Dear design office,

Our national parcel service runs sorting centres in which AC servo motors index the belts and pushers. The old motors are wearing out, and we are preparing a tender for 2,500 new ones a year. They must bolt onto the machines as they stand and run from the amplifiers already in the cabinets.

Each motor gives 4.2 Nm continuously and 16 Nm at peak, at up to 3,500 rpm. The belt pulls with 900 N at the middle of the shaft end, and up to 200 N acts along the shaft either way. The halls are at -15 to 40 °C, full of paper dust, and hosed down, so we need IP65. Nobody will clean filters, and we want no planned attention for 20,000 hours at full speed. Belts creep up to their stops, so the shaft must turn smoothly at low speed. The machines have their own holding brakes.

The mounting is a flange of form B5: pilot 130 j6 and four M12 bolts on a 215 mm circle. The shaft end is 32 k6, 60 mm long and keyed. The bay is 220 mm wide, centred on the shaft, 270 mm high with its floor 105 mm below the shaft, and 300 mm long including the shaft. One fitter changes a motor, so 18 kg is the limit.

The amplifiers feed block currents from a 300 V link, 9.7 A continuous and 35 A peak. They supply plus and minus 15 V and expect three commutation signals, a speed voltage of 3 V per 1,000 rpm and a thermal contact loop. The power cable has a MIL-DTL-5015 size 22 plug and arrives level from the right, seen from behind. The signal cable has a 12-pin M23 plug.

The lowest compliant bid wins, and we expect about 550 euros. Like any motor builder you will have winding, impregnation, presswork, machining, grinding, welding, painting and electronics assembly, with foundries, forges, extruders, moulders and magnet makers to call on.

Regards,
Technical Purchasing

---

**What the belt and the amplifier fix**

The amplifier sets the torque constant. At 35 A the motor must give 16 Nm, so it needs at least 16 / 35 = 0.46 Nm/A. The same constant sets the back voltage, which must stay well under 300 V at 3,500 rpm (367 rad/s).

The belt sets the bearings, because its 900 N acts outside them. The hose and the dust rule out any opening, and a fan outside would clog, so there is no fan and the heat leaves through the skin and the flange.

**Short and wide, with cheap magnets**

Torque grows with the square of the rotor's diameter and only in proportion to its length. I choose a stator bore of 112 mm and a stack of 52 mm. In a slimmer motor with slots of the same depth, a bore of 80 mm would need 52 x (112 / 80)² = 102 mm of stack for the same torque. That would stretch the motor from 276.5 to about 326 mm, beyond the bay.

Rare-earth magnets would shorten the stack further, but the price aim speaks against them. This width lets ferrite do the work, at about 0.32 T in the gap. Nine coils of 56 turns, three in series for each phase, give 4 x 168 x 0.32 T x 0.052 m x 0.056 m = 0.626 Nm/A. The back voltage is then 0.626 x 367 = 230 V.

Heat sets the length of the stack. Ferrite loses 0.2% per kelvin, so at the 145 °C where the thermal contacts open, 125 K warmer, it keeps 75%. At 35 A a 40 mm stack would then give 12.6 Nm, 3.4 Nm short of the peak. With 52 mm it is 0.626 x 0.75 x 35 = 16.4 Nm.

The rotor has six poles, each of three tiles, one behind another. Neighbouring rows are turned by a third of a slot, 6.7 degrees, so that the tiles don't all meet the slot edges together and the shaft creeps smoothly. Spring pins place the tiles on a C45 core. A glass and epoxy bandage 0.5 mm thick holds them, and leaves a running gap of 0.64 mm.

**Getting the heat out without a fan**

A 234 g coil holds 16.9 m of 1.4 mm wire. Two phases carry current at a time, which is 102 m or about 1.59 ohm when hot, so 9.7 A makes 150 W. The stack passes this to the housing.

Leaving the stack bare between two shields would cool well, but the sheet edges would meet the hose. A cast iron housing would seal, yet it is too heavy. The housing's section is about 8,000 mm² over 147 mm, or 3.2 kg in aluminium and 8.5 kg in iron, which takes the motor from 17.4 to about 22.7 kg.

I extrude the housing in 6063-T6. Its 24 grooves, 10 mm deep, run the way the metal leaves the die and cost nothing per piece. A casting would need draft along the same length.

Aluminium outgrows the stack by 0.15 mm on 170 mm when both are 80 K warmer. The sheets are therefore 0.25 mm over size, and tolerances leave 0.17 to 0.33 mm. A 5 mm pin also keys the stack.

**A square frame round the bolt circle**

A round flange that carries 24 mm washers on a 215 mm circle would be at least 239 mm across, too wide for the bay. A 190 mm square puts the bolts in its corners, and channels along the housing clear them.

The front flange carries the mounting and the fixed bearing, so it is thick. It is gravity die cast in A356 and turned. The rear shield and cover have thinner walls and more detail, and are pressure die cast in A380. At 2,500 a year their dies save milling. Four M8 tie screws clamp the frame together.

**Holding the shaft against the belt**

The bearings' middles are 123.5 mm apart, and the belt acts 53 mm in front of the first. The front bearing carries 900 x 176.5 / 123.5 = 1,286 N and the rear one 386 N.

A 6208 in front is fixed by a cap and a circlip. A 6205 floats at the rear against a 290 N wave spring. The spring exceeds the 200 N thrust, so the rotor doesn't shift through the front bearing's clearance.

With outward thrust and spring together, the front bearing sees 0.56 x 1,286 + 2 x 490 = 1,700 N. With a rating of about 29 kN, its fatigue life at 3,500 rpm is 23,600 hours. The rear one sees 0.56 x 386 + 1.9 x 290 = 767 N against about 14 kN, which gives 28,900 hours. The C45 shaft is lightly stressed: 27 Nm of bending at the 32 mm shoulder makes 8.4 MPa, or about 25 at its sharp corner, where C45 endures some 250.

**A speed voltage without brushes**

A DC tachogenerator gives the right signal directly, but its brushes wear and shed dust. An encoder would need a converter to make the voltage. I use a small six-pole generator with 18 slots behind the rear bearing. Three Hall latches read a second magnet ring, and their signals also tell the board which generator phases are level, so that it can pass on a DC voltage.

The tacho stator and the board share one carrier. It turns by 10 degrees either way to set the timing. A trimmer is to set the 3 V per 1,000 rpm; the board's circuit, latches included, is still to be drawn.

**Turning the power cable level**

A receptacle on the housing's side would reach 117 mm from the shaft, outside the half bay of 110 mm before any plug is on it. On top and upright, it would point the wrong way. A die-cast elbow on the top face turns the leads to the right, and its receptacle ends 48 mm from the shaft's middle plane. Its hollow also stores the slack that lets the receptacle be pulled out.

O-rings seal the shields, the cover, its screws and its plug, and flat gaskets seal the elbow and both receptacles. A two-lip seal runs on the shaft at up to 7.3 m/s, where paper dust under a lip would groove soft C45. An outside shop therefore induction-hardens the track to 55 HRC, and it is ground afterwards.

**Bought parts and wiring**

Bearings, seals, magnets, receptacles, screws and keys are bought. The phase leads are laced along the front winding head and rise through a grommet into the elbow. The earth lead has the longest slack there, so it goes taut last. Three thermal contacts, one in each phase, are in series to two small pins. They open at 145 °C, but PET slot insulation is commonly classed at 130 °C, so an overload could ruin it and short the 300 V winding to the stack before they act. The slot liners and wedges are therefore folded from aramid paper, which stands well over 145 °C but costs more. No cable crosses the rotating joint.

**Order of assembly and service**

The wound stator drops into the hot housing from the rear, over its pin. The rotor is pressed through the front bearing and enters from the front with the flange. Rear shield and tie screws follow, then the tacho, the board and the elbow. Timing and tacho constant are set while the rear cup is open, and the cover closes it. Later, four M4 screws give access to the same settings. Two elbow screws lie under its neck and need a ball-ended driver, the price of a low elbow.

**Check against the brief**

- Continuous 4.2 Nm: to be tested. 9.7 A gives 6.1 Nm with cool magnets, and still 4.5 Nm when they are 125 K warmer. The heat balance at 40 °C needs a test.
- Peak 16 Nm: met with cool magnets, at 21.9 Nm. With magnets at 145 °C it isn't shown: 16.4 Nm is only 3% over, and the 0.32 T is an estimate. A field calculation must confirm it before release, then a hot motor.
- 3,500 rpm: met at continuous torque, with 230 + 9.7 x 1.59 = 245 V of 300 V. Peak torque at that speed takes 25.6 A and 271 V before the winding's inductance, which must be worked out; then it is to be tested.
- 900 N radial and 200 N axial: met, with 1,286 N on a front bearing of about 18 kN static rating, and 290 N of spring against the thrust.
- 20,000 hours: fatigue life met for each bearing taken alone, at 23,600 hours or more. Grease life must be worked out at the bearings' temperature; grease and lip seal are to be tested.
- -15 to 40 °C: to be tested. At -15 °C and 35 A the tiles should see about 270 kA/m, against a knee near 315.
- IP65 and smooth creep: to be tested. No filters: met.
- Mounting, shaft end, plugs and cable direction: met, with pilot 130 j6, 14 mm holes on 215 mm, a keyed end 32 k6 x 60, and shell 22 and M23 receptacles. The buyer must still give both plugs' pin layouts.
- Bay: met, at 191.8 of 220 mm wide over the plate rivets, 243.7 of 270 high, with 95 of 105 below the shaft, and 276.5 of 300 long.
- 18 kg: not yet shown. A rough sum of the groups gives about 17.4 kg, which is close, so the pieces must be summed one by one and the first motor must be weighed.
- Amplifier signals: thermal loop met; commutation and speed voltage missed until the board's circuit is worked out. That means the choice of latches, the switching of the generator phases, and an output that the trimmer sets to 3 V per 1,000 rpm and that holds it in the hot cup.
- 2,500 a year: the dies and the extrusion suit it.
- 550 euros: not costed; parts and hours must be priced before the bid. Ferrite, the extruded housing and the die castings serve it.

Two weak spots remain. The rear cup may reach 120 °C. Its plugs are rated for 125 °C, and the circuit still to be drawn must be too. I aim at 0.05 mm of flange run-out, but both spigots at their greatest play can put the rear bearing 0.08 mm off line, which is 0.08 mm across the pilot. That misses the aim, so the flange's face and pilot must be finish-turned with the shaft in its bearings, and the first motors must be measured.

design.py (build123d, millimetres) builds the pieces and their assembly, and ends with product, the parts list, where each made piece names the folder of its shop programs. Its other words: bodies: what moves as one, the first standing still; joins: how the copies of a body hold; joints: a tree, each at 0 in the pose drawn; cables: drawn only; order: each copy with the way it comes from, and how far; show: about six seconds of the product at work; stands: false if it is held, hung or bolted down; mounted: what a wall, door or bench holds; in_place: wound, tied or threaded where it sits; carries: the load of its use; yearly: how many are made in a year; spec: the ratings, loads, sizes and flows of such a product; drives: what moves each axis; tools: tool points with their payload; tolerances: datums, sizes and fits that matter, by piece. Part 1 of 2:

FILE: design.py
"""Permanent magnet AC servo motor, frame 114, length A: six poles, block current, brushless tacho, IP65.

Motor coordinates: z runs along the shaft from the flange face to the rear, y is up, and the power
receptacle faces +x. Housing, shields, cover, shaft, hub and carrier have their origin there.
"""
import math

from build123d import *


# ---- Frame
FRAME = 190
HALF = FRAME / 2
FLANGE_T = 17
HOUSING_END = 164
NECK_END = 204.5
TIE_AT = [(sx * 57, sy * 77.5) for sx in (1, -1) for sy in (1, -1)]
TIE_SEAT = 173.5
DOWEL_AT, DOWEL_D, DOWEL_L, DOWEL_OUT = (-77.5, -57), 4, 12, 3  # clocks each shield
DOWEL_DEPTH, DOWEL_HOLE_D = DOWEL_L - DOWEL_OUT + 0.5, DOWEL_D + 0.2
SPIGOT_D, SPIGOT_L, SPIGOT_BORE = 172, 8, 160
SPIGOT_PLAY, COAXIAL = 0.04, 0.025  # mean play of H7/h7, and the zone of its axis: the spigots set the shaft square to the flange
SEAL_GROOVE_D, SEAL_GROOVE_W, SEAL_GROOVE_AT = 168, 3.3, 2.4  # for an O-ring 167 x 2.5
FIT, GLUE, PRESS = 0.1, 0.12, 0.06  # play of a plain register, of a glued seat, and a press fit's grip, on the diameter
SHRINK = 0.25  # the housing's grip on the stator, which loses 0.15 when 80 K warmer
LEAD_IN = 0.5
DIE_STOCK = 0.5  # on the machined faces of die castings
GASKET_T, GASKET_GAP = 1, 0.8  # free and squeezed
TAP_DRILL = {2.5: 2.05, 3: 2.5, 4: 3.3, 8: 6.8, 12: 10.2, 16: 14.5}
CLEARANCE = {2.5: 2.9, 3: 3.4, 4: 4.5, 8: 9}

PILOT_D, PILOT_H = 130, 4
BOLT_CIRCLE, BOLT_D, BOLT_MOUTH_D = 215, 14, 16.5  # an ISO 7089 washer, 24 across, lies on the rear face: 170 MPa at 40 kN
CORNER_CUT, CORNER_R = 19.5, 8
FLANGE_STOCK, FLANGE_DRAFT = 1.5, 1.5
FLANGE_WEB = (1, 10)
FRONT_HUB_D, NOSE_D, NOSE_AT = 100, 78, -2  # the nose round the seal stands back from the pilot
FLANGE_RIBS, FLANGE_RIB_T = 4, 7
LIP_SEAL, LIP_SEAL_AT = (40, 62, 7), NOSE_AT + 0.5  # DIN 3760
FRONT_BEARING, FRONT_BEARING_AT = (40, 80, 18), 9  # 6208, the fixed bearing
FRONT_BEARING_END = FRONT_BEARING_AT + FRONT_BEARING[2]
CAP, CAP_SCREW_CIRCLE, CAP_NIP = (103, 72, 3), 90, 0.2  # the outer ring stands CAP_NIP out of its seat, so that the cap clamps it
CAP_THREAD, CAP_DRILL = 8.5, 11
FRONT_HUB_END = FRONT_BEARING_END - CAP_NIP

# ---- Housing
CHANNEL, CHANNEL_R = 63.5, 12.5  # corner channels that clear the mounting bolts
GROOVES = [(35, 41.3), (45.5, 52.3), (54.5, 61.3)]  # their mouths, from the middle of a side
GROOVE_DEPTH, GROOVE_ROOT, FIN_R = 10, 4.4, 0.9
EXTRUDED_BORE, HEAD_BORE = 166, 168
RECESS_L = SPIGOT_L + 0.5
ELBOW_AT = 41.5
LEAD_HOLE_D, LEAD_HOLE_AT, EARTH_AT = 16, 36.5, 50.5
ELBOW_GROOVE, TONGUE_H, ELBOW_GASKET = (38, 29), 1.5, (37, 31)  # the elbow's tongue centres it in this groove, on the gasket
TOP_THREAD, EARTH_THREAD, TOP_DRILL = 6.5, 7.2, 8.5  # depths of the blind holes under the elbow
PLATE, PLATE_AT, RIVET_PITCH = (76, 40, 0.5), (102.5, -6.5), 70.5
RIVET_D, RIVET_L = 2, 5

# ---- Stator: 18 slots, nine coils that span three slots
STATOR_D, STATOR_BORE, STACK_AT = 170, 112, 68
SHEET, SHEETS, SLOTS = 0.5, 104, 18
STACK_L = SHEET * SHEETS
STACK_MID = STACK_AT + STACK_L / 2
SLOT = dict(near=57.8, far=75.5, tooth=7, radius=3)
SLOT_MOUTH = 3
STATOR_PIN_D, STATOR_PIN_L, NOTCH_DEPTH = 5, 12, 2.5  # under the rating plate; keys the stack to the housing
STATOR_PIN_AT = STACK_AT + STACK_L - 3  # at the mouth of the seat, where it leads the stack in
LINER_T, LINER_OUT = 0.3, 3
WEDGE_T, WEDGE_LAP = 0.5, 4.5  # the wedge's legs lie so far inside the liner
HEAD = dict(mid=70.3, lean=0.215, width=8.1, straight=3.5, foot=10.5, top=28)  # lean: mm inward for each degree
COIL_AT = [10 + 40 * k for k in range(9)]
PHASE_COILS = dict(U=3, V=1, W=2)  # the first coil of each phase
THERMAL_CONTACT, GUARDED_COILS = (6, 14, 3.5), (4, 5, 6)  # one in each phase

# ---- Rotor: six poles of three staggered ferrite tiles
POLES, TILE_ROWS, TILE_L, TILE_ARC = 6, 3, 17.8, 52
ROW_L = TILE_L + 0.2  # tiles vary by 0.1
STAGGER = 360 / SLOTS / TILE_ROWS
KEYS_AT = 90  # all three keyways lie in line; there a north pole begins on the rotor and on both feedback rings
CORE_D, CORE_BORE, CORE_L = 94, 40, TILE_ROWS * ROW_L
CORE_KEY, CORE_KEYWAY, KEYWAY_RISE = (5, 5, 40), 3, 2.3  # it clocks the poles; the shrink fit carries the torque
TILE_PIN_D, TILE_PIN_L, TILE_PIN_DEPTH = 6, 10, 6  # one in each gap, so that every tile lies between two
CORE_AT = STACK_MID - CORE_L / 2
CORE_HOLE_D, CORE_HOLE_CIRCLE = 14, 64
MAGNET_D, BANDAGE_T = 109.6, 0.5
BANDAGE_BORE = MAGNET_D + GLUE
BALANCE_D, BALANCE_T = 108, 2.5

SHAFT_END_D, SHAFT_END_L = 32, 60
SHOULDER_AT = -PILOT_H - 1  # a hub on the shoulder clears the pilot by 1 and the nose by 3
SHAFT_TIP = SHOULDER_AT - SHAFT_END_L
DRIVE_KEY, DRIVE_KEY_AT, DRIVE_KEYWAY = (10, 8, 50), SHAFT_TIP + SHAFT_END_L / 2, 5
CENTRE_THREAD, CENTRE_DRILL = 28, 36
CIRCLIP = (37.5, 1.75, 1.85)  # DIN 471 for 40: groove diameter, thickness, groove width
COLLAR_D, REAR_COLLAR_D, TAIL_D = 47, 31, 22
JOURNAL_GRIP = 0.01  # k5
REAR_BEARING, REAR_BEARING_AT = (25, 52, 15), 134  # 6205, floating
REAR_SEAT_PLAY = 0.02  # G6
HUB_BORE, HUB_PLAY, HUB_AT, HUB_END = 14, 0.04, 164, 187.5
HUB_KEY, HUB_KEY_AT, HUB_KEYWAY = (5, 5, 12), 172.5, 3
NUT_SEAT, NUT_POCKET_D, NUT_WASHER = 181, 25, (20, 10.5, 2)
NUT_D, NUT_PITCH, THREAD_END = 10, 1, 196.5
STUB_D, STUB_END = 8, 201  # takes the coupling of an added encoder

# ---- Rear shield
REAR_EDGE_T, REAR_CONE, REAR_CHANNEL = 4, 5, 64
NECK_D, NECK_BORE = 126, 117.5
RIB_STEP, RIB_TIP, RIB_END, RIB_T = 22.5, 88, 196.5, 3.2
PAD_AT = (90 - RIB_STEP, 90 + RIB_STEP)  # the first carries the feedback receptacle
PAD_W, PAD_TOP, PAD_END, PAD_SEAT = 30, 65.5, 201.5, 64.5
TIE_BOSS_D, TIE_HOLE_D = 13.6, 8.5
WEB = (152, 157)  # floor of the feedback cup
REAR_HUB_D, REAR_HUB_AT, TAIL_HOLE_D = 61, 132, 28
CUP_PILOT_D, CUP_SEAT, COLUMN_W = 100, 160, 8.4  # four columns centre the carrier and the cover
COLUMN_CORE_R, COLUMN_CORE, COVER_THREAD, COVER_DRILL = 54.5, 28, 8.5, 11
FEEDBACK_AT, FEEDBACK_HOLE_D, FEEDBACK_PITCH = 188.5, 20, 19.8
FEEDBACK_THREAD, FEEDBACK_DRILL = 3.8, 4.6  # blind, so that no water follows the screws

# ---- Cover
COVER_T, COVER_SCREW_CIRCLE, COVER_SINK_D, COVER_SINK = 7, 108, 9, 4.2
COVER_END = NECK_END + COVER_T
COVER_RECESS_D, COVER_FLOOR, COVER_BOSS_D, COVER_BOSS = 92, 206, 41, 208.5
COVER_WALL, COVER_SPIGOT = 3, 3
COVER_RING_D, FACE_GROOVE = 121.5, (2, 1.15)  # for O-rings of 1.5 cord; the cover's is stretched 1.3% over the inner wall
SCREW_RING_SEAT, COVER_HOLE_D = (6.8, 0.75), 4.3  # the screws lie inside that ring, so each has an O-ring 5 x 1, gripped by its seat
PLUG_D, PLUG_PITCH, PLUG_L, PLUG_HEAD_D, PLUG_RING_D = 16, 1.5, 6, 22, 18.5

# ---- Power elbow; its receptacle is a MIL-DTL-5015 shell 22
ELBOW_BASE, ELBOW_BASE_T, ELBOW_PITCH = 42, 6.5, 31.75
ELBOW_W, ELBOW_H, ELBOW_FLAT, ELBOW_BLEND = 36, 51.5, 21, 0.8
ELBOW_AXIS, ELBOW_FLANGE, ELBOW_FACE = 33, 41.3, 26.5
ELBOW_ROOM_D, ELBOW_MOUTH_D, ELBOW_ROOF = 30, 26, 4
POWER_BARREL, BARREL_SEAT = (31.75, 7.1), (32.1, 6.7)  # the barrel behind the receptacle's flange, and its seat: diameter, length
ELBOW_SCREW_L, ELBOW_LEAD_IN = 12, 0.3
ELBOW_DRAFT, SEAT_DRAFT = 1, 0.6
POWER_FLANGE_T, FEEDBACK_FLANGE, FEEDBACK_FLANGE_T = 3, 26, 2.2
POWER_PINS = [(sx * 5, sy * 5) for sy in (1, -1) for sx in (1, -1)]
PILOT_PINS = [(-8.5, 0), (0, 0), (8.5, 0)]
POWER_CUP, FEEDBACK_CUP = 13, 9.5  # how far the contacts reach behind each flange

# ---- Tacho and rotor position sensor
TACHO_D, TACHO_BORE, TACHO_AT, TACHO_SHEETS = 70, 42, 168, 16
TACHO_L = SHEET * TACHO_SHEETS
TACHO_SLOT, TACHO_MOUTH = dict(near=22.2, far=27.5, tooth=3.2, radius=1.5), 1.6
TACHO_SHRINK = 0.15  # the carrier's grip on the stack, which loses 0.065 when 80 K warmer
TACHO_PIN_D, TACHO_PIN_L, TACHO_PIN_AT, TACHO_NOTCH_DEPTH = 2, 4, TACHO_AT + TACHO_L - 1.5, 1.3  # keys the slots to the Hall latches
TACHO_LINER_T, TACHO_LINER_OUT, TACHO_LINER_LAP = 0.25, 1, 2.6
TACHO_HEAD = dict(mid=27, lean=0.1, width=3.6, straight=1.1, foot=3, top=6.5)
TACHO_U = PHASE_COILS["U"]  # the tacho's U lies in line with the motor's; V and W are the next two coils
# U's voltage is zero when a pole's edge passes a side of its coils, and level from half a slot later; there the first latch switches.
HALL_AT = [COIL_AT[TACHO_U] - 180 / POLES + 180 / SLOTS + 720 / POLES + 360 / SLOTS * k for k in range(3)]
TACHO_RING = (40, 30, 0.8 * TACHO_L)
TACHO_RING_AT = TACHO_AT + (TACHO_L - TACHO_RING[2]) / 2
SLEEVE_T, SLEEVE_BORE = 0.3, TACHO_RING[0] + GLUE
SENSOR_RING, SENSOR_RING_AT, SHIELD_T = (52, 38, 3), 186, 2
CARRIER_T, CARRIER_D, CARRIER_END = 5, 76, 179
CARRIER_CIRCLE, TIMING_RANGE = 86, 10
TIMING_AT, SPACER_AT = (45, 165, 285), (105, 225, 345)
SPACER_L = 25
BOARD_D, BOARD_HOLE_D, BOARD_T, BOARD_NOTCH_D = 94, 26, 1.6, 77
BOARD_AT = CUP_SEAT + CARRIER_T + SPACER_L
HEADER_R, HEADER_PITCH, HEADER_WAYS, HEADER_H, PLUG_H = 30, 2, 4, 5.6, 7.5  # Harwin Datamate L-Tek
SIGNAL_HEADER, TACHO_HEADER = (2, PAD_AT[0]), (1, TIMING_AT[1])  # rows, angle

ON_FLOOR = (Align.CENTER, Align.CENTER, Align.MIN)
HANGING = (Align.CENTER, Align.CENTER, Align.MAX)


# ---------------------------------------------------------------- sketches that several pieces use

def tan(degrees):
    return math.tan(math.radians(degrees))


def polar(radius, degrees):
    return radius * math.cos(math.radians(degrees)), radius * math.sin(math.radians(degrees))


def turned(points, degrees):
    """The points turned about the origin; a third number, a corner radius, is kept."""
    c, s = polar(1, degrees)
    return [(x * c - y * s, x * s + y * c, *rest) for x, y, *rest in points]


def four_sides(eighth):
    """A closed outline from the part of it that lies between 0 and 45 degrees."""
    quarter = eighth + [(y, x, *rest) for x, y, *rest in reversed(eighth) if x != y]
    return [p for k in range(4) for p in turned(quarter, 90 * k)]


def outline(points, plane=Plane.XY):
    """A polygon whose corners are rounded where a point has a third number."""
    area = sum(a[0] * b[1] - a[1] * b[0] for a, b in zip(points, points[1:] + points[:1]))
    points = points if area > 0 else points[::-1]
    with BuildSketch(plane) as sketch:
        Polygon(*[p[:2] for p in points], align=None)
        for radius in sorted({p[2] for p in points if len(p) > 2}):
            corners = [p[:2] for p in points if p[2:] == (radius,)]
            fillet([v for v in sketch.vertices() if any(math.dist((v.X, v.Y), c) < 1e-5 for c in corners)], radius)
    return sketch.sketch


def section(points):
    """Half a section (radius, z) to revolve about z."""
    return outline(points, Plane.XZ)


def ring_section(outside, bore, start, end):
    return section([(bore / 2, start), (outside / 2, start), (outside / 2, end), (bore / 2, end)])


def radial(angle, radius, z):
    """The plane that faces outward at that angle; its x runs along the shaft."""
    return Plane((*polar(radius, angle), z), x_dir=(0, 0, 1), z_dir=(*polar(1, angle), 0))


def square(pitch):
    return [(sx * pitch / 2, sy * pitch / 2) for sx in (1, -1) for sy in (1, -1)]


def spigot_profile(face, way):
    """A shield's spigot with its O-ring groove, from the joint face to its tip."""
    r, root = (SPIGOT_D - SPIGOT_PLAY) / 2, SEAL_GROOVE_D / 2
    near, far = SEAL_GROOVE_AT, SEAL_GROOVE_AT + SEAL_GROOVE_W
    points = [(r, 0), (r, near), (root, near), (root, far), (r, far), (r, SPIGOT_L - LEAD_IN), (r - LEAD_IN, SPIGOT_L)]
    return [(radius, face + way * z) for radius, z in points]


def slot_points(near, far, tooth, radius, inset=0):
    """A stator slot on the x axis between parallel teeth, made smaller by inset at its flanks and floor."""
    half_pitch = 180 / SLOTS
    flank = lambda x: x * tan(half_pitch) - (tooth / 2 + inset) / math.cos(math.radians(half_pitch))
    floor = far - inset
    return [(near, -flank(near)), (floor, -flank(floor), radius - inset), (floor, flank(floor), radius - inset), (near, flank(near))]


def punched_slot(slot, mouth, bore):
    """The slot with its mouth, which opens into the bore."""
    neck = [(slot["near"], mouth / 2), (bore / 2 - 1, mouth / 2)]
    return [(x, -y) for x, y in reversed(neck)] + slot_points(**slot) + neck


def notch(outside, pin, depth):
    """In the back of a lamination, for the pin that keys the stack."""
    return [(x - outside / 2, side * (pin + FIT) / 2) for x, side in ((depth, -1), (depth, 1), (-0.5, 1), (-0.5, -1))]


def folded(path, thickness):
    """The section of a folded sheet; the path follows its outer face and turns left at every fold."""
    normals = [Vector(a[1] - b[1], b[0] - a[0]).normalized() for a, b in zip(path, path[1:])]
    inner = []
    for (x, y, *radius), before, after in zip(path, normals[:1] + normals, normals + normals[-1:]):
        shift = (before + after) * thickness / (1 + before.dot(after))
        inner.append((x + shift.X, y + shift.Y, *[r - thickness for r in radius]))
    return outline(path + inner[::-1])


# ---------------------------------------------------------------- housing and shields

def housing_outline():
    side = []
    for start, end in GROOVES:
        root, floor = (start + end) / 2, HALF - GROOVE_DEPTH
        side += [(HALF, start, FIN_R), (floor, root - GROOVE_ROOT / 2, 2), (floor, root + GROOVE_ROOT / 2, 2), (HALF, end, FIN_R)]
    return outline(four_sides(side + [(HALF, CHANNEL, FIN_R), (CHANNEL, CHANNEL, CHANNEL_R)]))


def housing_bore():
    """From the front face to the rear face: recess, room for the winding head, stator seat, lead, recess."""
    recess, seat = SPIGOT_D / 2, STATOR_D / 2
    front, rear, stack_end = FLANGE_T + RECESS_L, HOUSING_END - RECESS_L, STACK_AT + STACK_L
    return [(recess + 0.7, FLANGE_T), (recess, FLANGE_T + 1.5), (recess, front), (HEAD_BORE / 2, front),
            (HEAD_BORE / 2, STACK_AT), (seat, STACK_AT), (seat, stack_end + 1), (seat + 0.3, stack_end + 3),
            (seat + 0.3, rear), (recess, rear), (recess, HOUSING_END - 1.5), (recess + 0.7, HOUSING_END)]


ELBOW_SEAT = Plane((0, HALF, ELBOW_AT), x_dir=(0, 0, 1), z_dir=(0, 1, 0))
PLATE_SEAT = Plane((-HALF, PLATE_AT[1], PLATE_AT[0]), x_dir=(0, 0, 1), z_dir=(-1, 0, 0))
PIN_SEAT = Plane((-HALF, 0, STATOR_PIN_AT), x_dir=(0, 0, 1), z_dir=(-1, 0, 0))
RIVETS_AT = [(-RIVET_PITCH / 2, 0), (RIVET_PITCH / 2, 0)]


def make_housing():
    with BuildPart() as housing:
        extrude(housing_outline().moved(Pos(Z=FLANGE_T)), HOUSING_END - FLANGE_T)
        revolve(section([(0, FLANGE_T), *housing_bore(), (0, HOUSING_END)]), Axis.Z, mode=Mode.SUBTRACT)
        with Locations(*TIE_AT):
            Hole(CLEARANCE[8] / 2, HOUSING_END)
        with Locations((*DOWEL_AT, FLANGE_T), (*DOWEL_AT, HOUSING_END)):
            Hole(DOWEL_D / 2, DOWEL_DEPTH)
        with BuildSketch(ELBOW_SEAT):
            Circle(ELBOW_GROOVE[0] / 2)
            Circle(ELBOW_GROOVE[1] / 2, mode=Mode.SUBTRACT)
        extrude(amount=-TONGUE_H - GASKET_GAP, mode=Mode.SUBTRACT)
        with Locations(ELBOW_SEAT):
            with Locations((LEAD_HOLE_AT - ELBOW_AT, 0)):
                CounterSinkHole(LEAD_HOLE_D / 2, LEAD_HOLE_D / 2 + LEAD_IN, 15, 90)
            with Locations(*square(ELBOW_PITCH)):
                Hole(3 / 2, TOP_THREAD)
                Hole(TAP_DRILL[3] / 2, TOP_DRILL)
            with Locations((EARTH_AT - ELBOW_AT, 0)):
                Hole(4 / 2, EARTH_THREAD)
                Hole(TAP_DRILL[4] / 2, TOP_DRILL)
        with Locations(PLATE_SEAT), Locations(*RIVETS_AT):
            Hole(RIVET_D / 2, RIVET_L + 0.5)
        with Locations(PIN_SEAT):
            Hole(STATOR_PIN_D / 2, STATOR_PIN_L)
    return housing.part


def flange_casting():
    """The front flange as it leaves the die: square plate, pilot ring, ribbed web, bearing hub and spigot."""
    s, (web_front, web_rear) = FLANGE_STOCK, FLANGE_WEB
    tip, pilot, hub, spigot, room = -PILOT_H - s, PILOT_D / 2 + s, FRONT_HUB_D / 2, SPIGOT_D / 2 + s, SPIGOT_BORE / 2
    seat, nose = FRONT_BEARING[1] / 2 - s, NOSE_D / 2
    with BuildPart() as casting:
        plate = outline(four_sides([(HALF, HALF - CORNER_CUT, CORNER_R)]), Plane.XY.offset(FLANGE_T + s))
        extrude(plate, -FLANGE_T - 2 * s, taper=FLANGE_DRAFT)
        with Locations((0, 0, tip)):
            Cylinder(spigot + 1, 2 * FRONT_HUB_END, align=ON_FLOOR)
        revolve(section([
            (0, NOSE_AT - s), (nose, NOSE_AT - s), (nose + 1, web_front, 3), (57, web_front, 3), (58, tip), (pilot, tip), (pilot + 0.3, -s, 1),
            (FRAME, -s), (FRAME, FLANGE_T + s), (spigot + 0.4, FLANGE_T + s, 1), (spigot, FLANGE_T + SPIGOT_L + s),
            (room, FLANGE_T + SPIGOT_L + s), (room - 1, web_rear, 5), (hub + 1.2, web_rear, 5), (hub, FRONT_HUB_END + s),
            (seat, FRONT_HUB_END + s), (seat - 1, web_rear, 2), (0, web_rear)]), Axis.Z, mode=Mode.INTERSECT)
        with BuildSketch(Plane.XY.offset(web_rear - 1)):
            with PolarLocations((hub + room) / 2, FLANGE_RIBS, start_angle=45):
                Rectangle(room - hub + 4, FLANGE_RIB_T)
        extrude(amount=FLANGE_T - web_rear + 1, taper=3)
        fillet(casting.edges(Select.NEW), 2)
    return casting.part


def flange_front_profile():
    pilot = PILOT_D / 2
    return [(pilot - LEAD_IN, -PILOT_H), (pilot, LEAD_IN - PILOT_H), (pilot, 0)]


def flange_seal_profile():
    seal, floor = LIP_SEAL[1] / 2, LIP_SEAL_AT + LIP_SEAL[2]
    return [(NOSE_D / 2 + 2, NOSE_AT), (seal + LEAD_IN, NOSE_AT), (seal, NOSE_AT + 1), (seal, floor), (seal - 1.5, floor), (seal - 1.5, floor + 1.5)]


def flange_bearing_profile():
    """From the hub's end to the wall behind the lip seal; the shoulder touches the outer ring only."""
    seat, wall = FRONT_BEARING[1] / 2, flange_seal_profile()[-1]
    return [(seat + LEAD_IN, FRONT_HUB_END), (seat, FRONT_HUB_END - 1), (seat, FRONT_BEARING_AT), (seat - 4, FRONT_BEARING_AT), (seat - 4, wall[1]), wall]


BOLTS_AT = [polar(BOLT_CIRCLE / 2, 45 + 90 * k) for k in range(4)]
CAP_SCREWS_AT = [polar(CAP_SCREW_CIRCLE / 2, 90 * k) for k in range(4)]


def make_front_flange():
    outer, spigot_end = FRAME, FLANGE_T + SPIGOT_L
    with BuildPart() as flange:
        add(flange_casting())
        faced = [(outer, 0), (outer, FLANGE_T), *spigot_profile(FLANGE_T, 1), (PILOT_D / 2, spigot_end), (PILOT_D / 2, FRONT_HUB_END)]
        bored = flange_bearing_profile() + flange_seal_profile()[-2::-1] + [(NOSE_D / 2 + 2, -PILOT_H)]
        revolve(section(flange_front_profile() + faced + bored), Axis.Z, mode=Mode.INTERSECT)
        with Locations(Plane.XY.offset(FRONT_HUB_END)), Locations(*CAP_SCREWS_AT):
            Hole(4 / 2, CAP_THREAD)
            Hole(TAP_DRILL[4] / 2, CAP_DRILL)
        with Locations(Plane.XY.offset(FLANGE_T)):
            with Locations(*BOLTS_AT):
                CounterSinkHole(BOLT_D / 2, BOLT_MOUTH_D / 2, FLANGE_T, 90)
            with Locations(*TIE_AT):
                Hole(8 / 2, FLANGE_T)
            with Locations(DOWEL_AT):
                Hole(DOWEL_HOLE_D / 2, DOWEL_OUT + 0.5)
    return flange.part


def make_bearing_cap():
    with BuildPart() as cap:
        with BuildSketch():
            Circle(CAP[0] / 2)
            Circle(CAP[1] / 2, mode=Mode.SUBTRACT)
            with Locations(*CAP_SCREWS_AT):
                Circle(CLEARANCE[4] / 2, mode=Mode.SUBTRACT)
        extrude(amount=CAP[2])
    return cap.part


def rear_face(radius):
    """The rear plate is a flat cone, thinnest at its corners."""
    return HOUSING_END + REAR_EDGE_T + (math.hypot(HALF, REAR_CHANNEL) - radius) * tan(REAR_CONE)


def rear_rib():
    """One triangular rib between plate and neck, on the x axis."""
    foot, neck = rear_face(RIB_TIP) - 1, NECK_D / 2
    slope = (RIB_END - rear_face(RIB_TIP)) / (RIB_TIP - neck)
    with BuildPart() as rib:
        with BuildSketch(Plane.XY.offset(foot)):
            with Locations((neck - 3, 0)):
                Rectangle(RIB_TIP, RIB_T, align=(Align.MIN, Align.CENTER))
        extrude(amount=RIB_END - foot + 10, taper=1.2)
        split(bisect_by=Plane((neck, 0, RIB_END), z_dir=(slope, 0, 1)), keep=Keep.BOTTOM)
        fillet(rib.edges().sort_by(SortBy.LENGTH)[-2:], 0.7)
    return rib.part


def cover_column():
    """Inside the cup, for one cover screw."""
    with BuildPart() as column:
        for z, draft in ((WEB[1] - 1, 1.4), (NECK_END + DIE_STOCK, 0)):
            with BuildSketch(Plane.XY.offset(z)):
                RectangleRounded(11 + draft, COLUMN_W + draft, 3)
        loft()
    return column.part


def rear_shield_casting():
    """The rear shield as it leaves the die: plate, spigot, bearing hub, and the ribbed cup for the feedback."""
    s, joint, top = DIE_STOCK, HOUSING_END - DIE_STOCK, NECK_END + DIE_STOCK
    neck, cup, hub, seat = NECK_D / 2, NECK_BORE / 2, REAR_HUB_D / 2, REAR_BEARING[1] / 2 - s
    spigot, tip, room, hole = SPIGOT_D / 2 + s, joint - SPIGOT_L, SPIGOT_BORE / 2 + 1, TAIL_HOLE_D / 2 - s
    with BuildPart() as casting:
        plate = outline(four_sides([(HALF, REAR_CHANNEL, 1.5), (REAR_CHANNEL, REAR_CHANNEL, CHANNEL_R - 0.5)]), Plane.XY.offset(joint))
        extrude(plate, 3 * REAR_EDGE_T, taper=1.5)
        Cylinder(spigot + 1.5, 2 * top)
        revolve(section([
            (hole, WEB[0] - s), (seat - 0.5, WEB[0] - s, 0.8), (seat, REAR_HUB_AT - s), (hub, REAR_HUB_AT - s), (hub + 0.6, WEB[0], 1.5),
            (neck - 1.5, WEB[0], 4), (neck - 0.8, rear_face(neck) - 5, 1.5), (room - 0.5, rear_face(room) - 5, 1.5), (room, tip),
            (spigot - 0.1, tip), (spigot + 0.2, joint, 0.6), (120, joint), (120, rear_face(120)), (neck, rear_face(neck), 1.5),
            (neck - 0.5, top), (cup, top), (cup - 1, WEB[1], 2), (hole - 0.3, WEB[1])]), Axis.Z, mode=Mode.INTERSECT)
        fillet([e for e in casting.edges() if math.hypot(e.center().X, e.center().Y) > spigot + 2 and min(v.Z for v in e.vertices()) > joint + 1], 0.8)
        with Locations(*[Rot(Z=k * RIB_STEP) for k in range(16) if k * RIB_STEP not in PAD_AT]):
            add(rear_rib())
        fillet(casting.edges(Select.NEW), 0.8)
        with BuildSketch(Plane.XY.offset(rear_face(neck) - 2)):  # pads for the feedback receptacle, either side
            with Locations(*[Rot(Z=angle) * Pos(PAD_TOP - 3.5) for angle in PAD_AT]):
                RectangleRounded(7, PAD_W, 1.2)
        extrude(amount=PAD_END - rear_face(neck) + 2, taper=1)
        fillet(casting.edges(Select.NEW), 0.8)
        with BuildSketch(Plane.XY.offset(TIE_SEAT - 6)):
            with Locations(*TIE_AT):
                Circle(TIE_BOSS_D / 2)
        extrude(amount=6 + s, taper=2)
        with PolarLocations(COVER_SCREW_CIRCLE / 2 + 1, 4):
            add(cover_column())
        fillet(casting.edges(Select.NEW), 0.8)
        with BuildSketch(Plane.XY.offset(WEB[1] - 1)):  # feet for the tacho carrier
            with Locations(*[polar(CARRIER_CIRCLE / 2, angle) for angle in TIMING_AT]):
                Circle(4.5)
        extrude(amount=CUP_SEAT + s - WEB[1] + 1, taper=3)
        with PolarLocations(COLUMN_CORE_R, 4), Locations((0, 0, WEB[0])):  # cored from the front
            Cone(3, 2.2, COLUMN_CORE, align=ON_FLOOR, mode=Mode.SUBTRACT)
        with Locations(*[(*p, TIE_SEAT + s) for p in TIE_AT]):
            Cone(TIE_HOLE_D / 2 - 0.9, TIE_HOLE_D / 2 - s, TIE_SEAT + s - joint, align=HANGING, mode=Mode.SUBTRACT)
    return casting.part


def rear_bearing_profile():
    """The floating bearing slides in its seat."""
    seat, hole = (REAR_BEARING[1] + REAR_SEAT_PLAY) / 2, TAIL_HOLE_D / 2
    return [(seat + LEAD_IN, REAR_HUB_AT), (seat, REAR_HUB_AT + 1), (seat, WEB[0]), (hole, WEB[0]), (hole, WEB[1] + 1)]


def cup_profile():
    pilot = CUP_PILOT_D / 2
    return [(pilot + LEAD_IN, NECK_END), (pilot, NECK_END - LEAD_IN), (pilot, CUP_SEAT), (CARRIER_CIRCLE / 2 - 6, CUP_SEAT)]


FEEDBACK_SEAT = radial(PAD_AT[0], PAD_SEAT, FEEDBACK_AT)
COVER_SCREWS_AT = [polar(COVER_SCREW_CIRCLE / 2, 90 * k) for k in range(4)]
TIMING_SCREWS_AT = [polar(CARRIER_CIRCLE / 2, angle) for angle in TIMING_AT]
SPACERS_AT = [polar(CARRIER_CIRCLE / 2, angle) for angle in SPACER_AT]


def make_rear_shield():
    outer, spigot_end = FRAME, HOUSING_END - SPIGOT_L
    with BuildPart() as shield:
        add(rear_shield_casting())
        faced = [(outer, NECK_END), (outer, HOUSING_END), *spigot_profile(HOUSING_END, -1), (70, spigot_end), (70, REAR_HUB_AT)]
        revolve(section(faced + rear_bearing_profile() + cup_profile()[::-1]), Axis.Z, mode=Mode.INTERSECT)
        with Locations(Plane.XY.offset(TIE_SEAT)), Locations(*TIE_AT):
            CounterBoreHole(TIE_HOLE_D / 2, TIE_BOSS_D / 2, 0, TIE_SEAT - HOUSING_END)
        with Locations((*DOWEL_AT, HOUSING_END)):
            Hole(DOWEL_HOLE_D / 2, DOWEL_OUT + 0.5)
        with Locations(Plane.XY.offset(NECK_END)), Locations(*COVER_SCREWS_AT):
            Hole(4 / 2, COVER_THREAD)
            Hole(TAP_DRILL[4] / 2, COVER_DRILL)
        with Locations(Plane.XY.offset(CUP_SEAT)), Locations(*TIMING_SCREWS_AT):
            Hole(3 / 2, CUP_SEAT - WEB[0] + 1)
        with Locations(FEEDBACK_SEAT):
            with Locations((FEEDBACK_FLANGE / -2 - 1, 0)):
                Box(2 * FEEDBACK_FLANGE, PAD_W + 2, 2, align=(Align.MIN, Align.CENTER, Align.MIN), mode=Mode.SUBTRACT)
            Hole(FEEDBACK_HOLE_D / 2, 10)
            with Locations(*square(FEEDBACK_PITCH)):
                Hole(2.5 / 2, FEEDBACK_THREAD)
                Hole(TAP_DRILL[2.5] / 2, FEEDBACK_DRILL)
    return shield.part


def cover_casting():
    s, rim, recess, boss = DIE_STOCK, NECK_D / 2, COVER_RECESS_D / 2, COVER_BOSS_D / 2
    under, tip, spigot, hole = COVER_FLOOR - COVER_WALL, NECK_END - COVER_SPIGOT, CUP_PILOT_D / 2 + s, TAP_DRILL[PLUG_D] / 2 - s
    with BuildPart() as casting:
        revolve(section([
            (hole - 0.3, under), (recess, under, 0.8), (recess + 0.3, tip - s), (spigot - 0.1, tip - s), (spigot + 0.1, NECK_END - s),
            (rim, NECK_END - s), (rim - 0.2, COVER_END, 0.5), (recess + 0.2, COVER_END, 0.5), (recess, COVER_FLOOR + 2),
            (recess - 1, COVER_FLOOR + 2, 0.5), (recess - 1.2, COVER_FLOOR, 1.2), (boss + 0.2, COVER_FLOOR, 0.8), (boss, COVER_BOSS, 0.5),
            (hole, COVER_BOSS)]), Axis.Z)
        with BuildSketch(Plane.XY.offset(COVER_END)):
            with Locations(*COVER_SCREWS_AT):
                Circle(COVER_SINK_D / 2)
        extrude(amount=-COVER_SINK, taper=5, mode=Mode.SUBTRACT)
    return casting.part


def cover_spigot_profile():
    spigot, tip = (CUP_PILOT_D - FIT) / 2, NECK_END - COVER_SPIGOT
    return [(spigot - LEAD_IN, tip), (spigot, tip + LEAD_IN), (spigot, NECK_END), (NECK_D / 2 + 1, NECK_END)]


def make_cover():
    width, depth = FACE_GROOVE
    with BuildPart() as cover:
        add(cover_casting())
        revolve(section([(0, NECK_END - COVER_SPIGOT), *cover_spigot_profile(), (NECK_D, COVER_END + 1), (0, COVER_END + 1)]), Axis.Z, mode=Mode.INTERSECT)
        revolve(ring_section(COVER_RING_D + width, COVER_RING_D - width, NECK_END, NECK_END + depth), Axis.Z, mode=Mode.SUBTRACT)
        with Locations(*COVER_SCREWS_AT):
            Hole(COVER_HOLE_D / 2, COVER_END)
            with Locations((0, 0, NECK_END)):
                Hole(SCREW_RING_SEAT[0] / 2, SCREW_RING_SEAT[1])
        Hole(PLUG_D / 2, COVER_END)
    return cover.part


def make_rating_plate():
    with BuildPart() as plate:
        with BuildSketch():
            RectangleRounded(*PLATE[:2], 1)
            with Locations(*RIVETS_AT):
                Circle(RIVET_D / 2 + 0.1, mode=Mode.SUBTRACT)
        extrude(amount=PLATE[2])
    return plate.part


# ---------------------------------------------------------------- power elbow: z up from its base, the mouth toward +y

ELBOW_MOUTH = Plane((0, ELBOW_FACE, ELBOW_AXIS), x_dir=(1, 0, 0), z_dir=(0, 1, 0))


def elbow_outside():
    """The die parts at x = 0, and every face leans away from there."""
    body, flat, base, flange, slope = ELBOW_W / 2, ELBOW_FLAT / 2, ELBOW_BASE / 2, ELBOW_FLANGE / 2, tan(ELBOW_DRAFT)
    with BuildPart() as clearance:  # room for the front screws under the round neck
        extrude(outline([(0, body), (flat, body - flat * slope, 1.5), (flat, flat, 4.5), (body + 3, flat - 0.2), (body + 3, 30), (0, 30)]), ELBOW_AXIS)
        with Locations(ELBOW_MOUTH):
            Cylinder(body, 2 * ELBOW_FACE, mode=Mode.SUBTRACT)
        with Locations((ELBOW_PITCH / 2 - 2.9, ELBOW_PITCH / 2 - 2.9)):  # lets a screw be lifted out
            Box(8, 12, ELBOW_BASE_T + ELBOW_SCREW_L + 3.2, align=(Align.MIN, Align.MIN, Align.MIN))
    with BuildPart() as half:
        extrude(outline([(0, -body), (flat, flat * slope - body, 1.5), (flat, -flat, 4.5), (body, 0.15 - flat, 1.5), (body, base + 1), (0, base + 1)],
                        Plane.XY.offset(ELBOW_BASE_T - 1)), ELBOW_H)
        split(bisect_by=Plane((0, 0, ELBOW_H), z_dir=(slope, 0, 1)), keep=Keep.BOTTOM)
        fillet([e for e in half.faces().sort_by(Axis.Z)[-1].edges() if e.center().X > 0 and e.center().Y < base], 1.2)
        add(clearance.part, mode=Mode.SUBTRACT)
        with BuildPart():  # base
            side = base - base * slope
            extrude(outline([(0, -base), (base, -side, 4), (base, side, 4), (0, base)], Plane.XY.offset(-1)), ELBOW_BASE_T + 2)
            split(bisect_by=Plane((ELBOW_PITCH / 2 - 2, 0, ELBOW_BASE_T), z_dir=(tan(SEAT_DRAFT), 0, 1)), keep=Keep.BOTTOM)
            split(bisect_by=Plane((base, 0, -DIE_STOCK), z_dir=(-slope, 0, 1)), keep=Keep.TOP)
            fillet([e for e in edges() if min(v.Z for v in e.vertices()) > 1 and e.center().X > 0], ELBOW_BLEND)
        fillet([e for e in half.edges(Select.NEW) if e.center().X > 0], ELBOW_BLEND)
        with BuildPart():  # tongue
            Cylinder(ELBOW_GROOVE[0] / 2 + DIE_STOCK, TONGUE_H + 1, arc_size=180, rotation=(0, 0, -90), align=(Align.CENTER, Align.MIN, Align.MAX))
            split(bisect_by=Plane((base, 0, -TONGUE_H - DIE_STOCK), z_dir=(-slope, 0, 1)), keep=Keep.TOP)
        with BuildPart():  # flange for the receptacle
            side = flange - flange * slope
            extrude(outline([(0, -flange), (flange, -side, 4), (flange, side, 4), (0, flange)], ELBOW_MOUTH.offset(1)), -8)
            split(bisect_by=Plane((flange, ELBOW_FACE + DIE_STOCK, 0), z_dir=(slope, 1, 0)), keep=Keep.BOTTOM)
            split(bisect_by=Plane((flange, base, 0), z_dir=(-slope, 1, 0)), keep=Keep.TOP)
            fillet([e for e in edges() if max(v.Y for v in e.vertices()) < base + 1 and e.center().X > 0], ELBOW_BLEND)
        mirror(about=Plane.YZ)
    return half.part


def mouth_outline(inset, z):
    """Round below and square above."""
    r = ELBOW_MOUTH_D / 2 - inset
    with BuildSketch(ELBOW_MOUTH.offset(z)) as sketch:
        add(outline([(-r, 0), (r, 0), (r, -r, 5), (-r, -r, 5)]))
        Circle(r)
    return sketch.sketch


def elbow_cores():
    """What the two slides form: the upright room and the mouth."""
    room, roof = ELBOW_ROOM_D / 2, ELBOW_H - ELBOW_ROOF
    with BuildPart() as upright:
        revolve(section([(0, -TONGUE_H - 1), (room, -TONGUE_H - 1), (room - roof * tan(1.5), roof, 2), (0, roof)]), Axis.Z)
    with BuildPart() as level:
        loft([mouth_outline(0, 1), mouth_outline(ELBOW_FACE * tan(1.5), 1 - ELBOW_FACE)], ruled=True)
        with BuildSketch(ELBOW_MOUTH.offset(1)):
            Circle(BARREL_SEAT[0] / 2 - 0.3)
        extrude(amount=DIE_STOCK - BARREL_SEAT[1] - 1, taper=2.5)
    return upright.part, level.part


def make_power_elbow():
    with BuildPart() as elbow:
        add(elbow_outside())
        add(elbow_cores(), mode=Mode.SUBTRACT)
        tongue, lead = (ELBOW_GROOVE[0] - FIT) / 2, ELBOW_LEAD_IN
        revolve(section([(0, -TONGUE_H), (tongue - lead, -TONGUE_H), (tongue, lead - TONGUE_H), (tongue, 0), (ELBOW_BASE, 0), (ELBOW_BASE, FRAME), (0, FRAME)]),
                Axis.Z, mode=Mode.INTERSECT)
        split(bisect_by=ELBOW_MOUTH, keep=Keep.BOTTOM)
        with Locations(ELBOW_MOUTH):
            CounterSinkHole(BARREL_SEAT[0] / 2, BARREL_SEAT[0] / 2 + lead, BARREL_SEAT[1], 90)
        with Locations(*square(ELBOW_PITCH)):
            Hole(CLEARANCE[3] / 2, ELBOW_BASE_T + 1)
        with Locations(ELBOW_MOUTH), Locations(*square(ELBOW_PITCH)):
            Hole(3 / 2, TOP_THREAD)
            Hole(TAP_DRILL[3] / 2, TOP_DRILL)
    return elbow.part


def gasket_sketch(side, bore, pitch, screw):
    with BuildSketch() as sketch:
        RectangleRounded(side, side, (side - pitch) / 2 - 0.5)
        Circle(bore / 2, mode=Mode.SUBTRACT)
        with Locations(*square(pitch)):
            Circle(CLEARANCE[screw] / 2, mode=Mode.SUBTRACT)
    return sketch.sketch


def make_elbow_gasket():
    return make_ring(*ELBOW_GASKET, GASKET_T)


# ---------------------------------------------------------------- stators

def lamination(outside, bore, slot, mouth, key):
    with BuildPart() as sheet:
        with BuildSketch():
            Circle(outside / 2)
            Circle(bore / 2, mode=Mode.SUBTRACT)
            with PolarLocations(0, SLOTS):
                add(outline(punched_slot(slot, mouth, bore)), mode=Mode.SUBTRACT)
            add(outline(key), mode=Mode.SUBTRACT)
        extrude(amount=SHEET)
    return sheet.part


STATOR_NOTCH, TACHO_NOTCH = notch(STATOR_D, STATOR_PIN_D, NOTCH_DEPTH), notch(TACHO_D, TACHO_PIN_D, TACHO_NOTCH_DEPTH)


def make_stator_lamination():
    return lamination(STATOR_D + SHRINK, STATOR_BORE, SLOT, SLOT_MOUTH, STATOR_NOTCH)


def make_tacho_lamination():
    return lamination(TACHO_D + TACHO_SHRINK, TACHO_BORE, TACHO_SLOT, TACHO_MOUTH, TACHO_NOTCH)


LINER_L, TACHO_LINER_L = STACK_L + 2 * LINER_OUT, TACHO_L + 2 * TACHO_LINER_OUT
TACHO_INNER_FLAP = TACHO_SLOT["near"] + TACHO_LINER_T + 0.05


def wedge_path():
    """A cap under the tooth tips, whose legs lie inside the liner."""
    low, high = slot_points(**SLOT, inset=LINER_T)[::3]
    low_end, high_end = slot_points(**{**SLOT, "near": SLOT["near"] + WEDGE_LAP}, inset=LINER_T)[::3]
    return [high_end, (*high, 2 * WEDGE_T), (*low, 2 * WEDGE_T), low_end]


def tacho_liner_path():
    """Round the slot; after winding, its two ends are folded over each other behind the mouth."""
    low, *floor, _ = slot_points(**TACHO_SLOT)
    high = slot_points(**{**TACHO_SLOT, "near": TACHO_INNER_FLAP})[3]
    return [(low[0], TACHO_LINER_LAP / 2), (*low, 2 * TACHO_LINER_T), *floor, (*high, 2 * TACHO_LINER_T), (high[0], -TACHO_LINER_LAP / 2)]


def make_slot_liner():
    with BuildPart() as liner:
        extrude(folded(slot_points(**SLOT), LINER_T), LINER_L / 2, both=True)
    return liner.part


def make_slot_wedge():
    with BuildPart() as wedge:
        extrude(folded(wedge_path(), WEDGE_T), LINER_L / 2, both=True)
    return wedge.part


def make_tacho_liner():
    with BuildPart() as liner:
        extrude(folded(tacho_liner_path(), TACHO_LINER_T), TACHO_LINER_L / 2, both=True)
    return liner.part


def head_radius(head, degrees):
    """A winding head runs from the outside to the inside, so that each coil lies behind the next."""
    return head["mid"] - head["lean"] * degrees


def coil(slot, inset, length, head):
    """The bundle of one coil: two sides three slots apart, and a head at each end."""
    span, half = 3 * 180 / SLOTS, head["width"] / 2
    corner = 0.6 * half
    side = [(*p[:2], p[2] if len(p) > 2 else corner / 2) for p in slot_points(**slot, inset=inset)]
    with BuildPart() as bundle:
        for angle, (start, end) in ((-span, (-span - 2, 7 - span)), (span, (span - 7, span + 2))):
            leaving = outline(turned(side, angle), Plane.XY.offset(length / 2 + head["straight"]))
            foot = [(*polar(head_radius(head, a) + way * 0.9 * half, a), corner) for a, way in ((start, -1), (start, 1), (end, 1), (end, -1))]
            extrude(leaving, -length / 2 - head["straight"])
            loft([leaving, outline(foot, Plane.XY.offset(length / 2 + head["foot"]))], ruled=True)
        with BuildSketch(Plane.XY.offset(length / 2 + head["foot"])):
            with BuildLine(mode=Mode.PRIVATE) as path:
                ThreePointArc(*[polar(head_radius(head, a), a) for a in (-span - 2, 0, span + 2)])
            SlotArc(path.edge(), head["width"])
        extrude(amount=head["top"] - head["foot"])
        fillet(bundle.faces().sort_by(Axis.Z)[-1].edges(), corner)
        mirror(about=Plane.XY)
    return bundle.part


def make_stator_coil():
    return coil({**SLOT, "near": SLOT["near"] + WEDGE_T, "tooth": SLOT["tooth"] + 2 * WEDGE_T}, LINER_T, STACK_L, HEAD)


def make_tacho_coil():
    return coil({**TACHO_SLOT, "near": TACHO_INNER_FLAP + TACHO_LINER_T}, TACHO_LINER_T, TACHO_L, TACHO_HEAD)


def carrier_outside():
    flange, face, ring = (CUP_PILOT_D - FIT) / 2, CUP_SEAT + CARRIER_T, CARRIER_D / 2
    return [(ring - LEAD_IN, CARRIER_END), (ring, CARRIER_END - LEAD_IN), (ring, face), (flange - LEAD_IN, face), (flange, face - LEAD_IN),
            (flange, CUP_SEAT + LEAD_IN), (flange - LEAD_IN, CUP_SEAT)]


def carrier_bore():
    seat = TACHO_D / 2
    return [(seat + LEAD_IN, CARRIER_END), (seat, CARRIER_END - 1), (seat, TACHO_AT), (seat - 1.5, TACHO_AT), (seat - 1.5, CUP_SEAT)]


TACHO_PIN_SEAT = radial(180, CARRIER_D / 2, TACHO_PIN_AT)


def make_tacho_carrier():
    with BuildPart() as carrier:
        revolve(section(carrier_outside() + carrier_bore()[::-1]), Axis.Z)
        with BuildSketch(Plane.XY.offset(CUP_SEAT)):  # the slots let it turn to set the commutation
            for angle in TIMING_AT:
                with BuildLine(mode=Mode.PRIVATE) as path:
                    CenterArc((0, 0), CARRIER_CIRCLE / 2, angle - TIMING_RANGE, 2 * TIMING_RANGE)
                SlotArc(path.edge(), CLEARANCE[3])
            with Locations(*SPACERS_AT):
                Circle(3 / 2)
        extrude(amount=CARRIER_T, mode=Mode.SUBTRACT)
        with Locations(TACHO_PIN_SEAT):
            Hole(TACHO_PIN_D / 2, TACHO_PIN_L)
    return carrier.part


def make_sensor_board():
    with BuildPart() as board:
        with BuildSketch():
            Circle(BOARD_D / 2)
            Circle(BOARD_HOLE_D / 2, mode=Mode.SUBTRACT)
            with Locations(*[Rot(Z=angle) * Pos(BOARD_NOTCH_D / 2 + 10) for angle in TIMING_AT]):  # a key reaches the timing screws
                RectangleRounded(20, 22, 3, mode=Mode.SUBTRACT)
            with Locations(*SPACERS_AT):
                Circle(3.2 / 2, mode=Mode.SUBTRACT)
        extrude(amount=BOARD_T)
    return board.part


# ---------------------------------------------------------------- rotor

SHAFT_CLIP_AT = FRONT_BEARING_AT - CIRCLIP[2]
COLLAR_END = CORE_AT - BALANCE_T
CORE_CLIP_AT = CORE_AT + CORE_L + BALANCE_T + 0.1
CORE_SEAT_END = CORE_CLIP_AT + CIRCLIP[2] + 3.8
REAR_JOURNAL_END = REAR_BEARING_AT + REAR_BEARING[2] + 1
# diameter, from, to: the steps from the drive end up to the collar, and from the tail up to it
DRIVE_STEPS = [(SHAFT_END_D + JOURNAL_GRIP, SHAFT_TIP, SHOULDER_AT), (FRONT_BEARING[0] + JOURNAL_GRIP, SHOULDER_AT, FRONT_BEARING_END), (COLLAR_D, FRONT_BEARING_END, COLLAR_END)]
TAIL_STEPS = [(STUB_D, STUB_END, THREAD_END), (NUT_D, THREAD_END, NUT_SEAT - 0.5), (HUB_BORE - HUB_PLAY, NUT_SEAT - 0.5, HUB_AT), (TAIL_D, HUB_AT, REAR_JOURNAL_END),
              (REAR_BEARING[0] + JOURNAL_GRIP, REAR_JOURNAL_END, REAR_BEARING_AT), (REAR_COLLAR_D, REAR_BEARING_AT, CORE_SEAT_END), (CORE_BORE + PRESS, CORE_SEAT_END, COLLAR_END)]

THREAD_RELIEF = (NUT_D - 1.6, NUT_SEAT - 0.5, NUT_SEAT + 1)
# diameter of the seat, key, its middle, depth of its keyway
KEYWAYS = [(SHAFT_END_D, DRIVE_KEY, DRIVE_KEY_AT, DRIVE_KEYWAY), (CORE_BORE, CORE_KEY, STACK_MID, CORE_KEYWAY), (HUB_BORE, HUB_KEY, HUB_KEY_AT, HUB_KEYWAY)]
KEY_SEATS = [radial(KEYS_AT, diameter / 2 - depth, middle) for diameter, _, middle, depth in KEYWAYS]
# The gap before each tile, as its angle from the keyway and its distance from the core's front face.
TILE_GAPS = [(360 / POLES * pole + STAGGER * (row - 1), ROW_L * (row + 0.5)) for row in range(TILE_ROWS) for pole in range(POLES)]
TILE_PIN_SEATS = [radial(angle, CORE_D / 2, z) for angle, z in TILE_GAPS]


def stepped(steps):
    """The profile of steps that rise one after another, each with a lead-in."""
    points = []
    for diameter, start, end in steps:
        lead = math.copysign(LEAD_IN, end - start)
        points += [(diameter / 2 - LEAD_IN, start), (diameter / 2, start + lead), (diameter / 2, end)]
    return points


def make_shaft():
    with BuildPart() as shaft:
        revolve(section([(0, SHAFT_TIP), *stepped(DRIVE_STEPS), *stepped(TAIL_STEPS)[::-1], (0, STUB_END)]), Axis.Z)
        for z in (SHAFT_CLIP_AT, CORE_CLIP_AT):
            revolve(ring_section(COLLAR_D, CIRCLIP[0], z, z + CIRCLIP[2]), Axis.Z, mode=Mode.SUBTRACT)
        revolve(ring_section(COLLAR_D, *THREAD_RELIEF), Axis.Z, mode=Mode.SUBTRACT)
        with Locations(Plane((0, 0, SHAFT_TIP), z_dir=(0, 0, -1))):
            CounterSinkHole(12 / 2, 15 / 2, CENTRE_THREAD, 60)
            Hole(TAP_DRILL[12] / 2, CENTRE_DRILL)
        for seat, (width, height, length) in zip(KEY_SEATS, (DRIVE_KEY, CORE_KEY, HUB_KEY)):
            with BuildSketch(seat):
                SlotOverall(length, width)
            extrude(amount=height, mode=Mode.SUBTRACT)
    return shaft.part


def pressed_ring(outside, length):
    """Section of a ring that is pressed on the core seat, with a lead-in at the front of its bore."""
    bore = CORE_BORE / 2
    return section([(bore + LEAD_IN, 0), (outside / 2, 0), (outside / 2, length), (bore, length), (bore, LEAD_IN)])


def make_rotor_core():
    with BuildPart() as core:
        revolve(pressed_ring(CORE_D, CORE_L), Axis.Z)
        Box(CORE_BORE / 2 + KEYWAY_RISE, CORE_KEY[0], CORE_L, align=(Align.MIN, Align.CENTER, Align.MIN), mode=Mode.SUBTRACT)
        with PolarLocations(CORE_HOLE_CIRCLE / 2, POLES, start_angle=180 / POLES):  # under the pole centres, where the iron carries little flux
            Hole(CORE_HOLE_D / 2, CORE_L)
        with Locations(*TILE_PIN_SEATS):
            Hole(TILE_PIN_D / 2, TILE_PIN_DEPTH)
    return core.part


def make_balancing_plate():
    with BuildPart() as plate:
        revolve(pressed_ring(BALANCE_D, BALANCE_T), Axis.Z)
    return plate.part


def hub_outside():
    """From the front end: seat and shoulder for the tacho ring, the shield between the rings, seat for the sensor ring."""
    seat, shoulder, shield, step = (TACHO_RING[1] - GLUE) / 2, TACHO_RING[1] / 2 + 1.5, SENSOR_RING[0] / 2, (SENSOR_RING[1] - GLUE) / 2
    ring_end, shield_at = TACHO_RING_AT + TACHO_RING[2], SENSOR_RING_AT - SHIELD_T
    return [(seat - LEAD_IN, HUB_AT), (seat, HUB_AT + LEAD_IN), (seat, ring_end), (shoulder, ring_end), (shoulder, shield_at), (shield, shield_at),
            (shield, SENSOR_RING_AT), (step, SENSOR_RING_AT), (step, HUB_END - 0.3), (step - 0.3, HUB_END)]


HUB_KEYWAY_TOP = HUB_BORE / 2 + KEYWAY_RISE
HUB_POCKET = [(NUT_POCKET_D / 2 + LEAD_IN, HUB_END), (NUT_POCKET_D / 2, HUB_END - LEAD_IN), (NUT_POCKET_D / 2, NUT_SEAT), (HUB_BORE / 2, NUT_SEAT)]


def make_feedback_hub():
    bore = HUB_BORE / 2
    with BuildPart() as hub:
        revolve(section([(bore, HUB_AT + LEAD_IN), (bore + LEAD_IN, HUB_AT), *hub_outside(), *HUB_POCKET]), Axis.Z)
        with Locations((0, 0, HUB_AT)):
            Box(HUB_KEYWAY_TOP, HUB_KEY[0], HUB_END - HUB_AT, align=(Align.MIN, Align.CENTER, Align.MIN), mode=Mode.SUBTRACT)
    return hub.part


# ---------------------------------------------------------------- bought parts

def make_ring(outside, bore, length):
    with BuildPart() as ring:
        revolve(ring_section(outside, bore, 0, length), Axis.Z)
    return ring.part


def make_magnet_tile():
    with BuildPart() as tile:
        revolve(ring_section(MAGNET_D, CORE_D + GLUE, -TILE_L / 2, TILE_L / 2), Axis.Z, TILE_ARC)
        chamfer([e for e in tile.edges().filter_by(Axis.Z) if e.center().length > MAGNET_D / 2 - 1], 1)
    return tile.part


def make_spring_pin(diameter, length):
    with BuildPart() as pin:
        outside, bore = diameter / 2, 0.3 * diameter
        revolve(section([(bore, 0), (outside - 0.4, 0), (outside, 1), (outside, length - 1), (outside - 0.4, length), (bore, length)]), Axis.Z, 345)
    return pin.part


def make_bearing_ring(bearing, inner):
    bore, outside, width = bearing
    land, ball = bore + 0.32 * (outside - bore), 0.29 * (outside - bore)
    with BuildPart() as ring:
        revolve(ring_section(*((land, bore) if inner else (outside, land + 0.4)), 0, width), Axis.Z)
        by_size = ring.edges().filter_by(GeomType.CIRCLE).sort_by(SortBy.RADIUS)
        fillet(by_size[:2] if inner else by_size[-2:], 1)
        with Locations((0, 0, width / 2)):
            Torus((bore + outside) / 4, ball / 2 + 0.05 * inner, mode=Mode.SUBTRACT if inner else Mode.ADD)
    return ring.part


def make_circlip(groove, thickness, width=4.4, lug=6):
    with BuildPart() as clip:
        with BuildSketch():
            with Locations((-0.25 * width, 0)):
                Circle(groove / 2 + 0.75 * width)
            Circle(groove / 2, mode=Mode.SUBTRACT)
            with Locations(*[polar(groove / 2 + lug / 2 + 0.2, side * math.degrees(1.6 * lug / groove)) for side in (1, -1)]):
                Circle(lug / 2)
                Circle(lug / 4.5, mode=Mode.SUBTRACT)
            with Locations((groove / 2, 0)):
                Rectangle(3 * lug, lug / 2, mode=Mode.SUBTRACT)
        extrude(amount=thickness)
    return clip.part


def make_wave_spring():
    """Three waves, 4.5 high when free; squeezed by 1.5, they press with 290 N, well over the rated thrust of 200 N."""
    thickness, height, middle, width = 0.8, WEB[0] - REAR_BEARING_AT - REAR_BEARING[2], 23.25, 4.5
    rise = lambda angle: height / 2 + (height - thickness + 0.2) / 2 * math.cos(math.radians(3 * angle))
    with BuildPart() as spring:
        for start in (0, 120, 240):
            for angle in range(start, start + 121, 10):
                with BuildSketch(Plane((*polar(middle, angle), rise(angle)), x_dir=(*polar(1, angle), 0), z_dir=(*polar(1, angle + 90), 0))):
                    Rectangle(width, thickness)
            loft()
    return spring.part


def make_lip_seal():
    """Its open side and sealing lip face +z; grease lies between that lip and the second one."""
    lip, case, width = LIP_SEAL[0] / 2, LIP_SEAL[1] / 2, LIP_SEAL[2]
    with BuildPart() as seal:
        revolve(section([(lip - 0.1, 0), (case - 0.4, 0), (case, 0.6), (case, width), (case - 1.8, width), (case - 1.8, 1.8), (lip + 2.6, 1.8),
                         (lip + 2.8, width - 1), (lip + 0.8, width - 1), (lip - 0.2, width - 2), (lip + 1.2, 2), (lip - 0.1, 0.4)]), Axis.Z)
    return seal.part


def make_o_ring(middle, cord):
    with BuildPart() as ring:
        Torus(middle / 2, cord / 2)
    return ring.part


def make_key(width, height, length):
    with BuildPart() as key:
        with BuildSketch():
            SlotOverall(length, width)
        extrude(amount=height)
        chamfer(key.faces().filter_by(Axis.Z).edges(), 0.3)
    return key.part


def make_cap_screw(d, length):
    head, key = {2.5: (4.5, 2), 3: (5.5, 2.5), 4: (7, 3), 8: (13, 6)}[d]
    with BuildPart() as screw:
        revolve(section([(0, -length), (0.4 * d, -length), (d / 2, 0.1 * d - length), (d / 2, 0), (head / 2, 0), (head / 2, d, 0.1 * d), (0, d)]), Axis.Z)
        with BuildSketch(Plane.XY.offset(d)):
            RegularPolygon(key / 2, 6, major_radius=False)
        extrude(amount=-0.55 * d, mode=Mode.SUBTRACT)
    return screw.part


def make_lock_washer(outside, bore, thickness):
    with BuildPart() as washer:
        revolve(ring_section(outside, bore, 0, thickness), Axis.Z, 352)
    return washer.part


def make_serrated_washer(outside, bore, thickness):
    with BuildPart() as washer:
        revolve(ring_section(outside, bore, 0, thickness), Axis.Z)
        with PolarLocations(outside / 2, 9):
            Box((outside - bore) / 2, 0.3, thickness, align=ON_FLOOR, mode=Mode.SUBTRACT)
    return washer.part


def make_hub_nut():
    with BuildPart() as nut:
        with BuildSketch():
            RegularPolygon(16 / 2, 6, major_radius=False)
        extrude(amount=11.4)
        revolve(section([(NUT_D / 2, 0), (8, 0), (9.3, 1), (9.3, 7.4), (8, 8.4), (7.5, 8.4), (7.5, 11.4, 1.1), (NUT_D / 2, 11.4)]), Axis.Z, mode=Mode.INTERSECT)
    return nut.part


def make_dowel(diameter, length):
    with BuildPart() as dowel:
        Cylinder(diameter / 2, length, align=ON_FLOOR)
        chamfer(dowel.edges().filter_by(GeomType.CIRCLE), 0.4)
    return dowel.part


def make_spacer():
    with BuildPart() as spacer:
        with BuildSketch():
            RegularPolygon(5.5 / 2, 6, major_radius=False)
        extrude(amount=SPACER_L)
        Cylinder(3 / 2, 6, align=HANGING)
        with Locations((0, 0, SPACER_L)):
            Hole(3 / 2, 8)
    return spacer.part
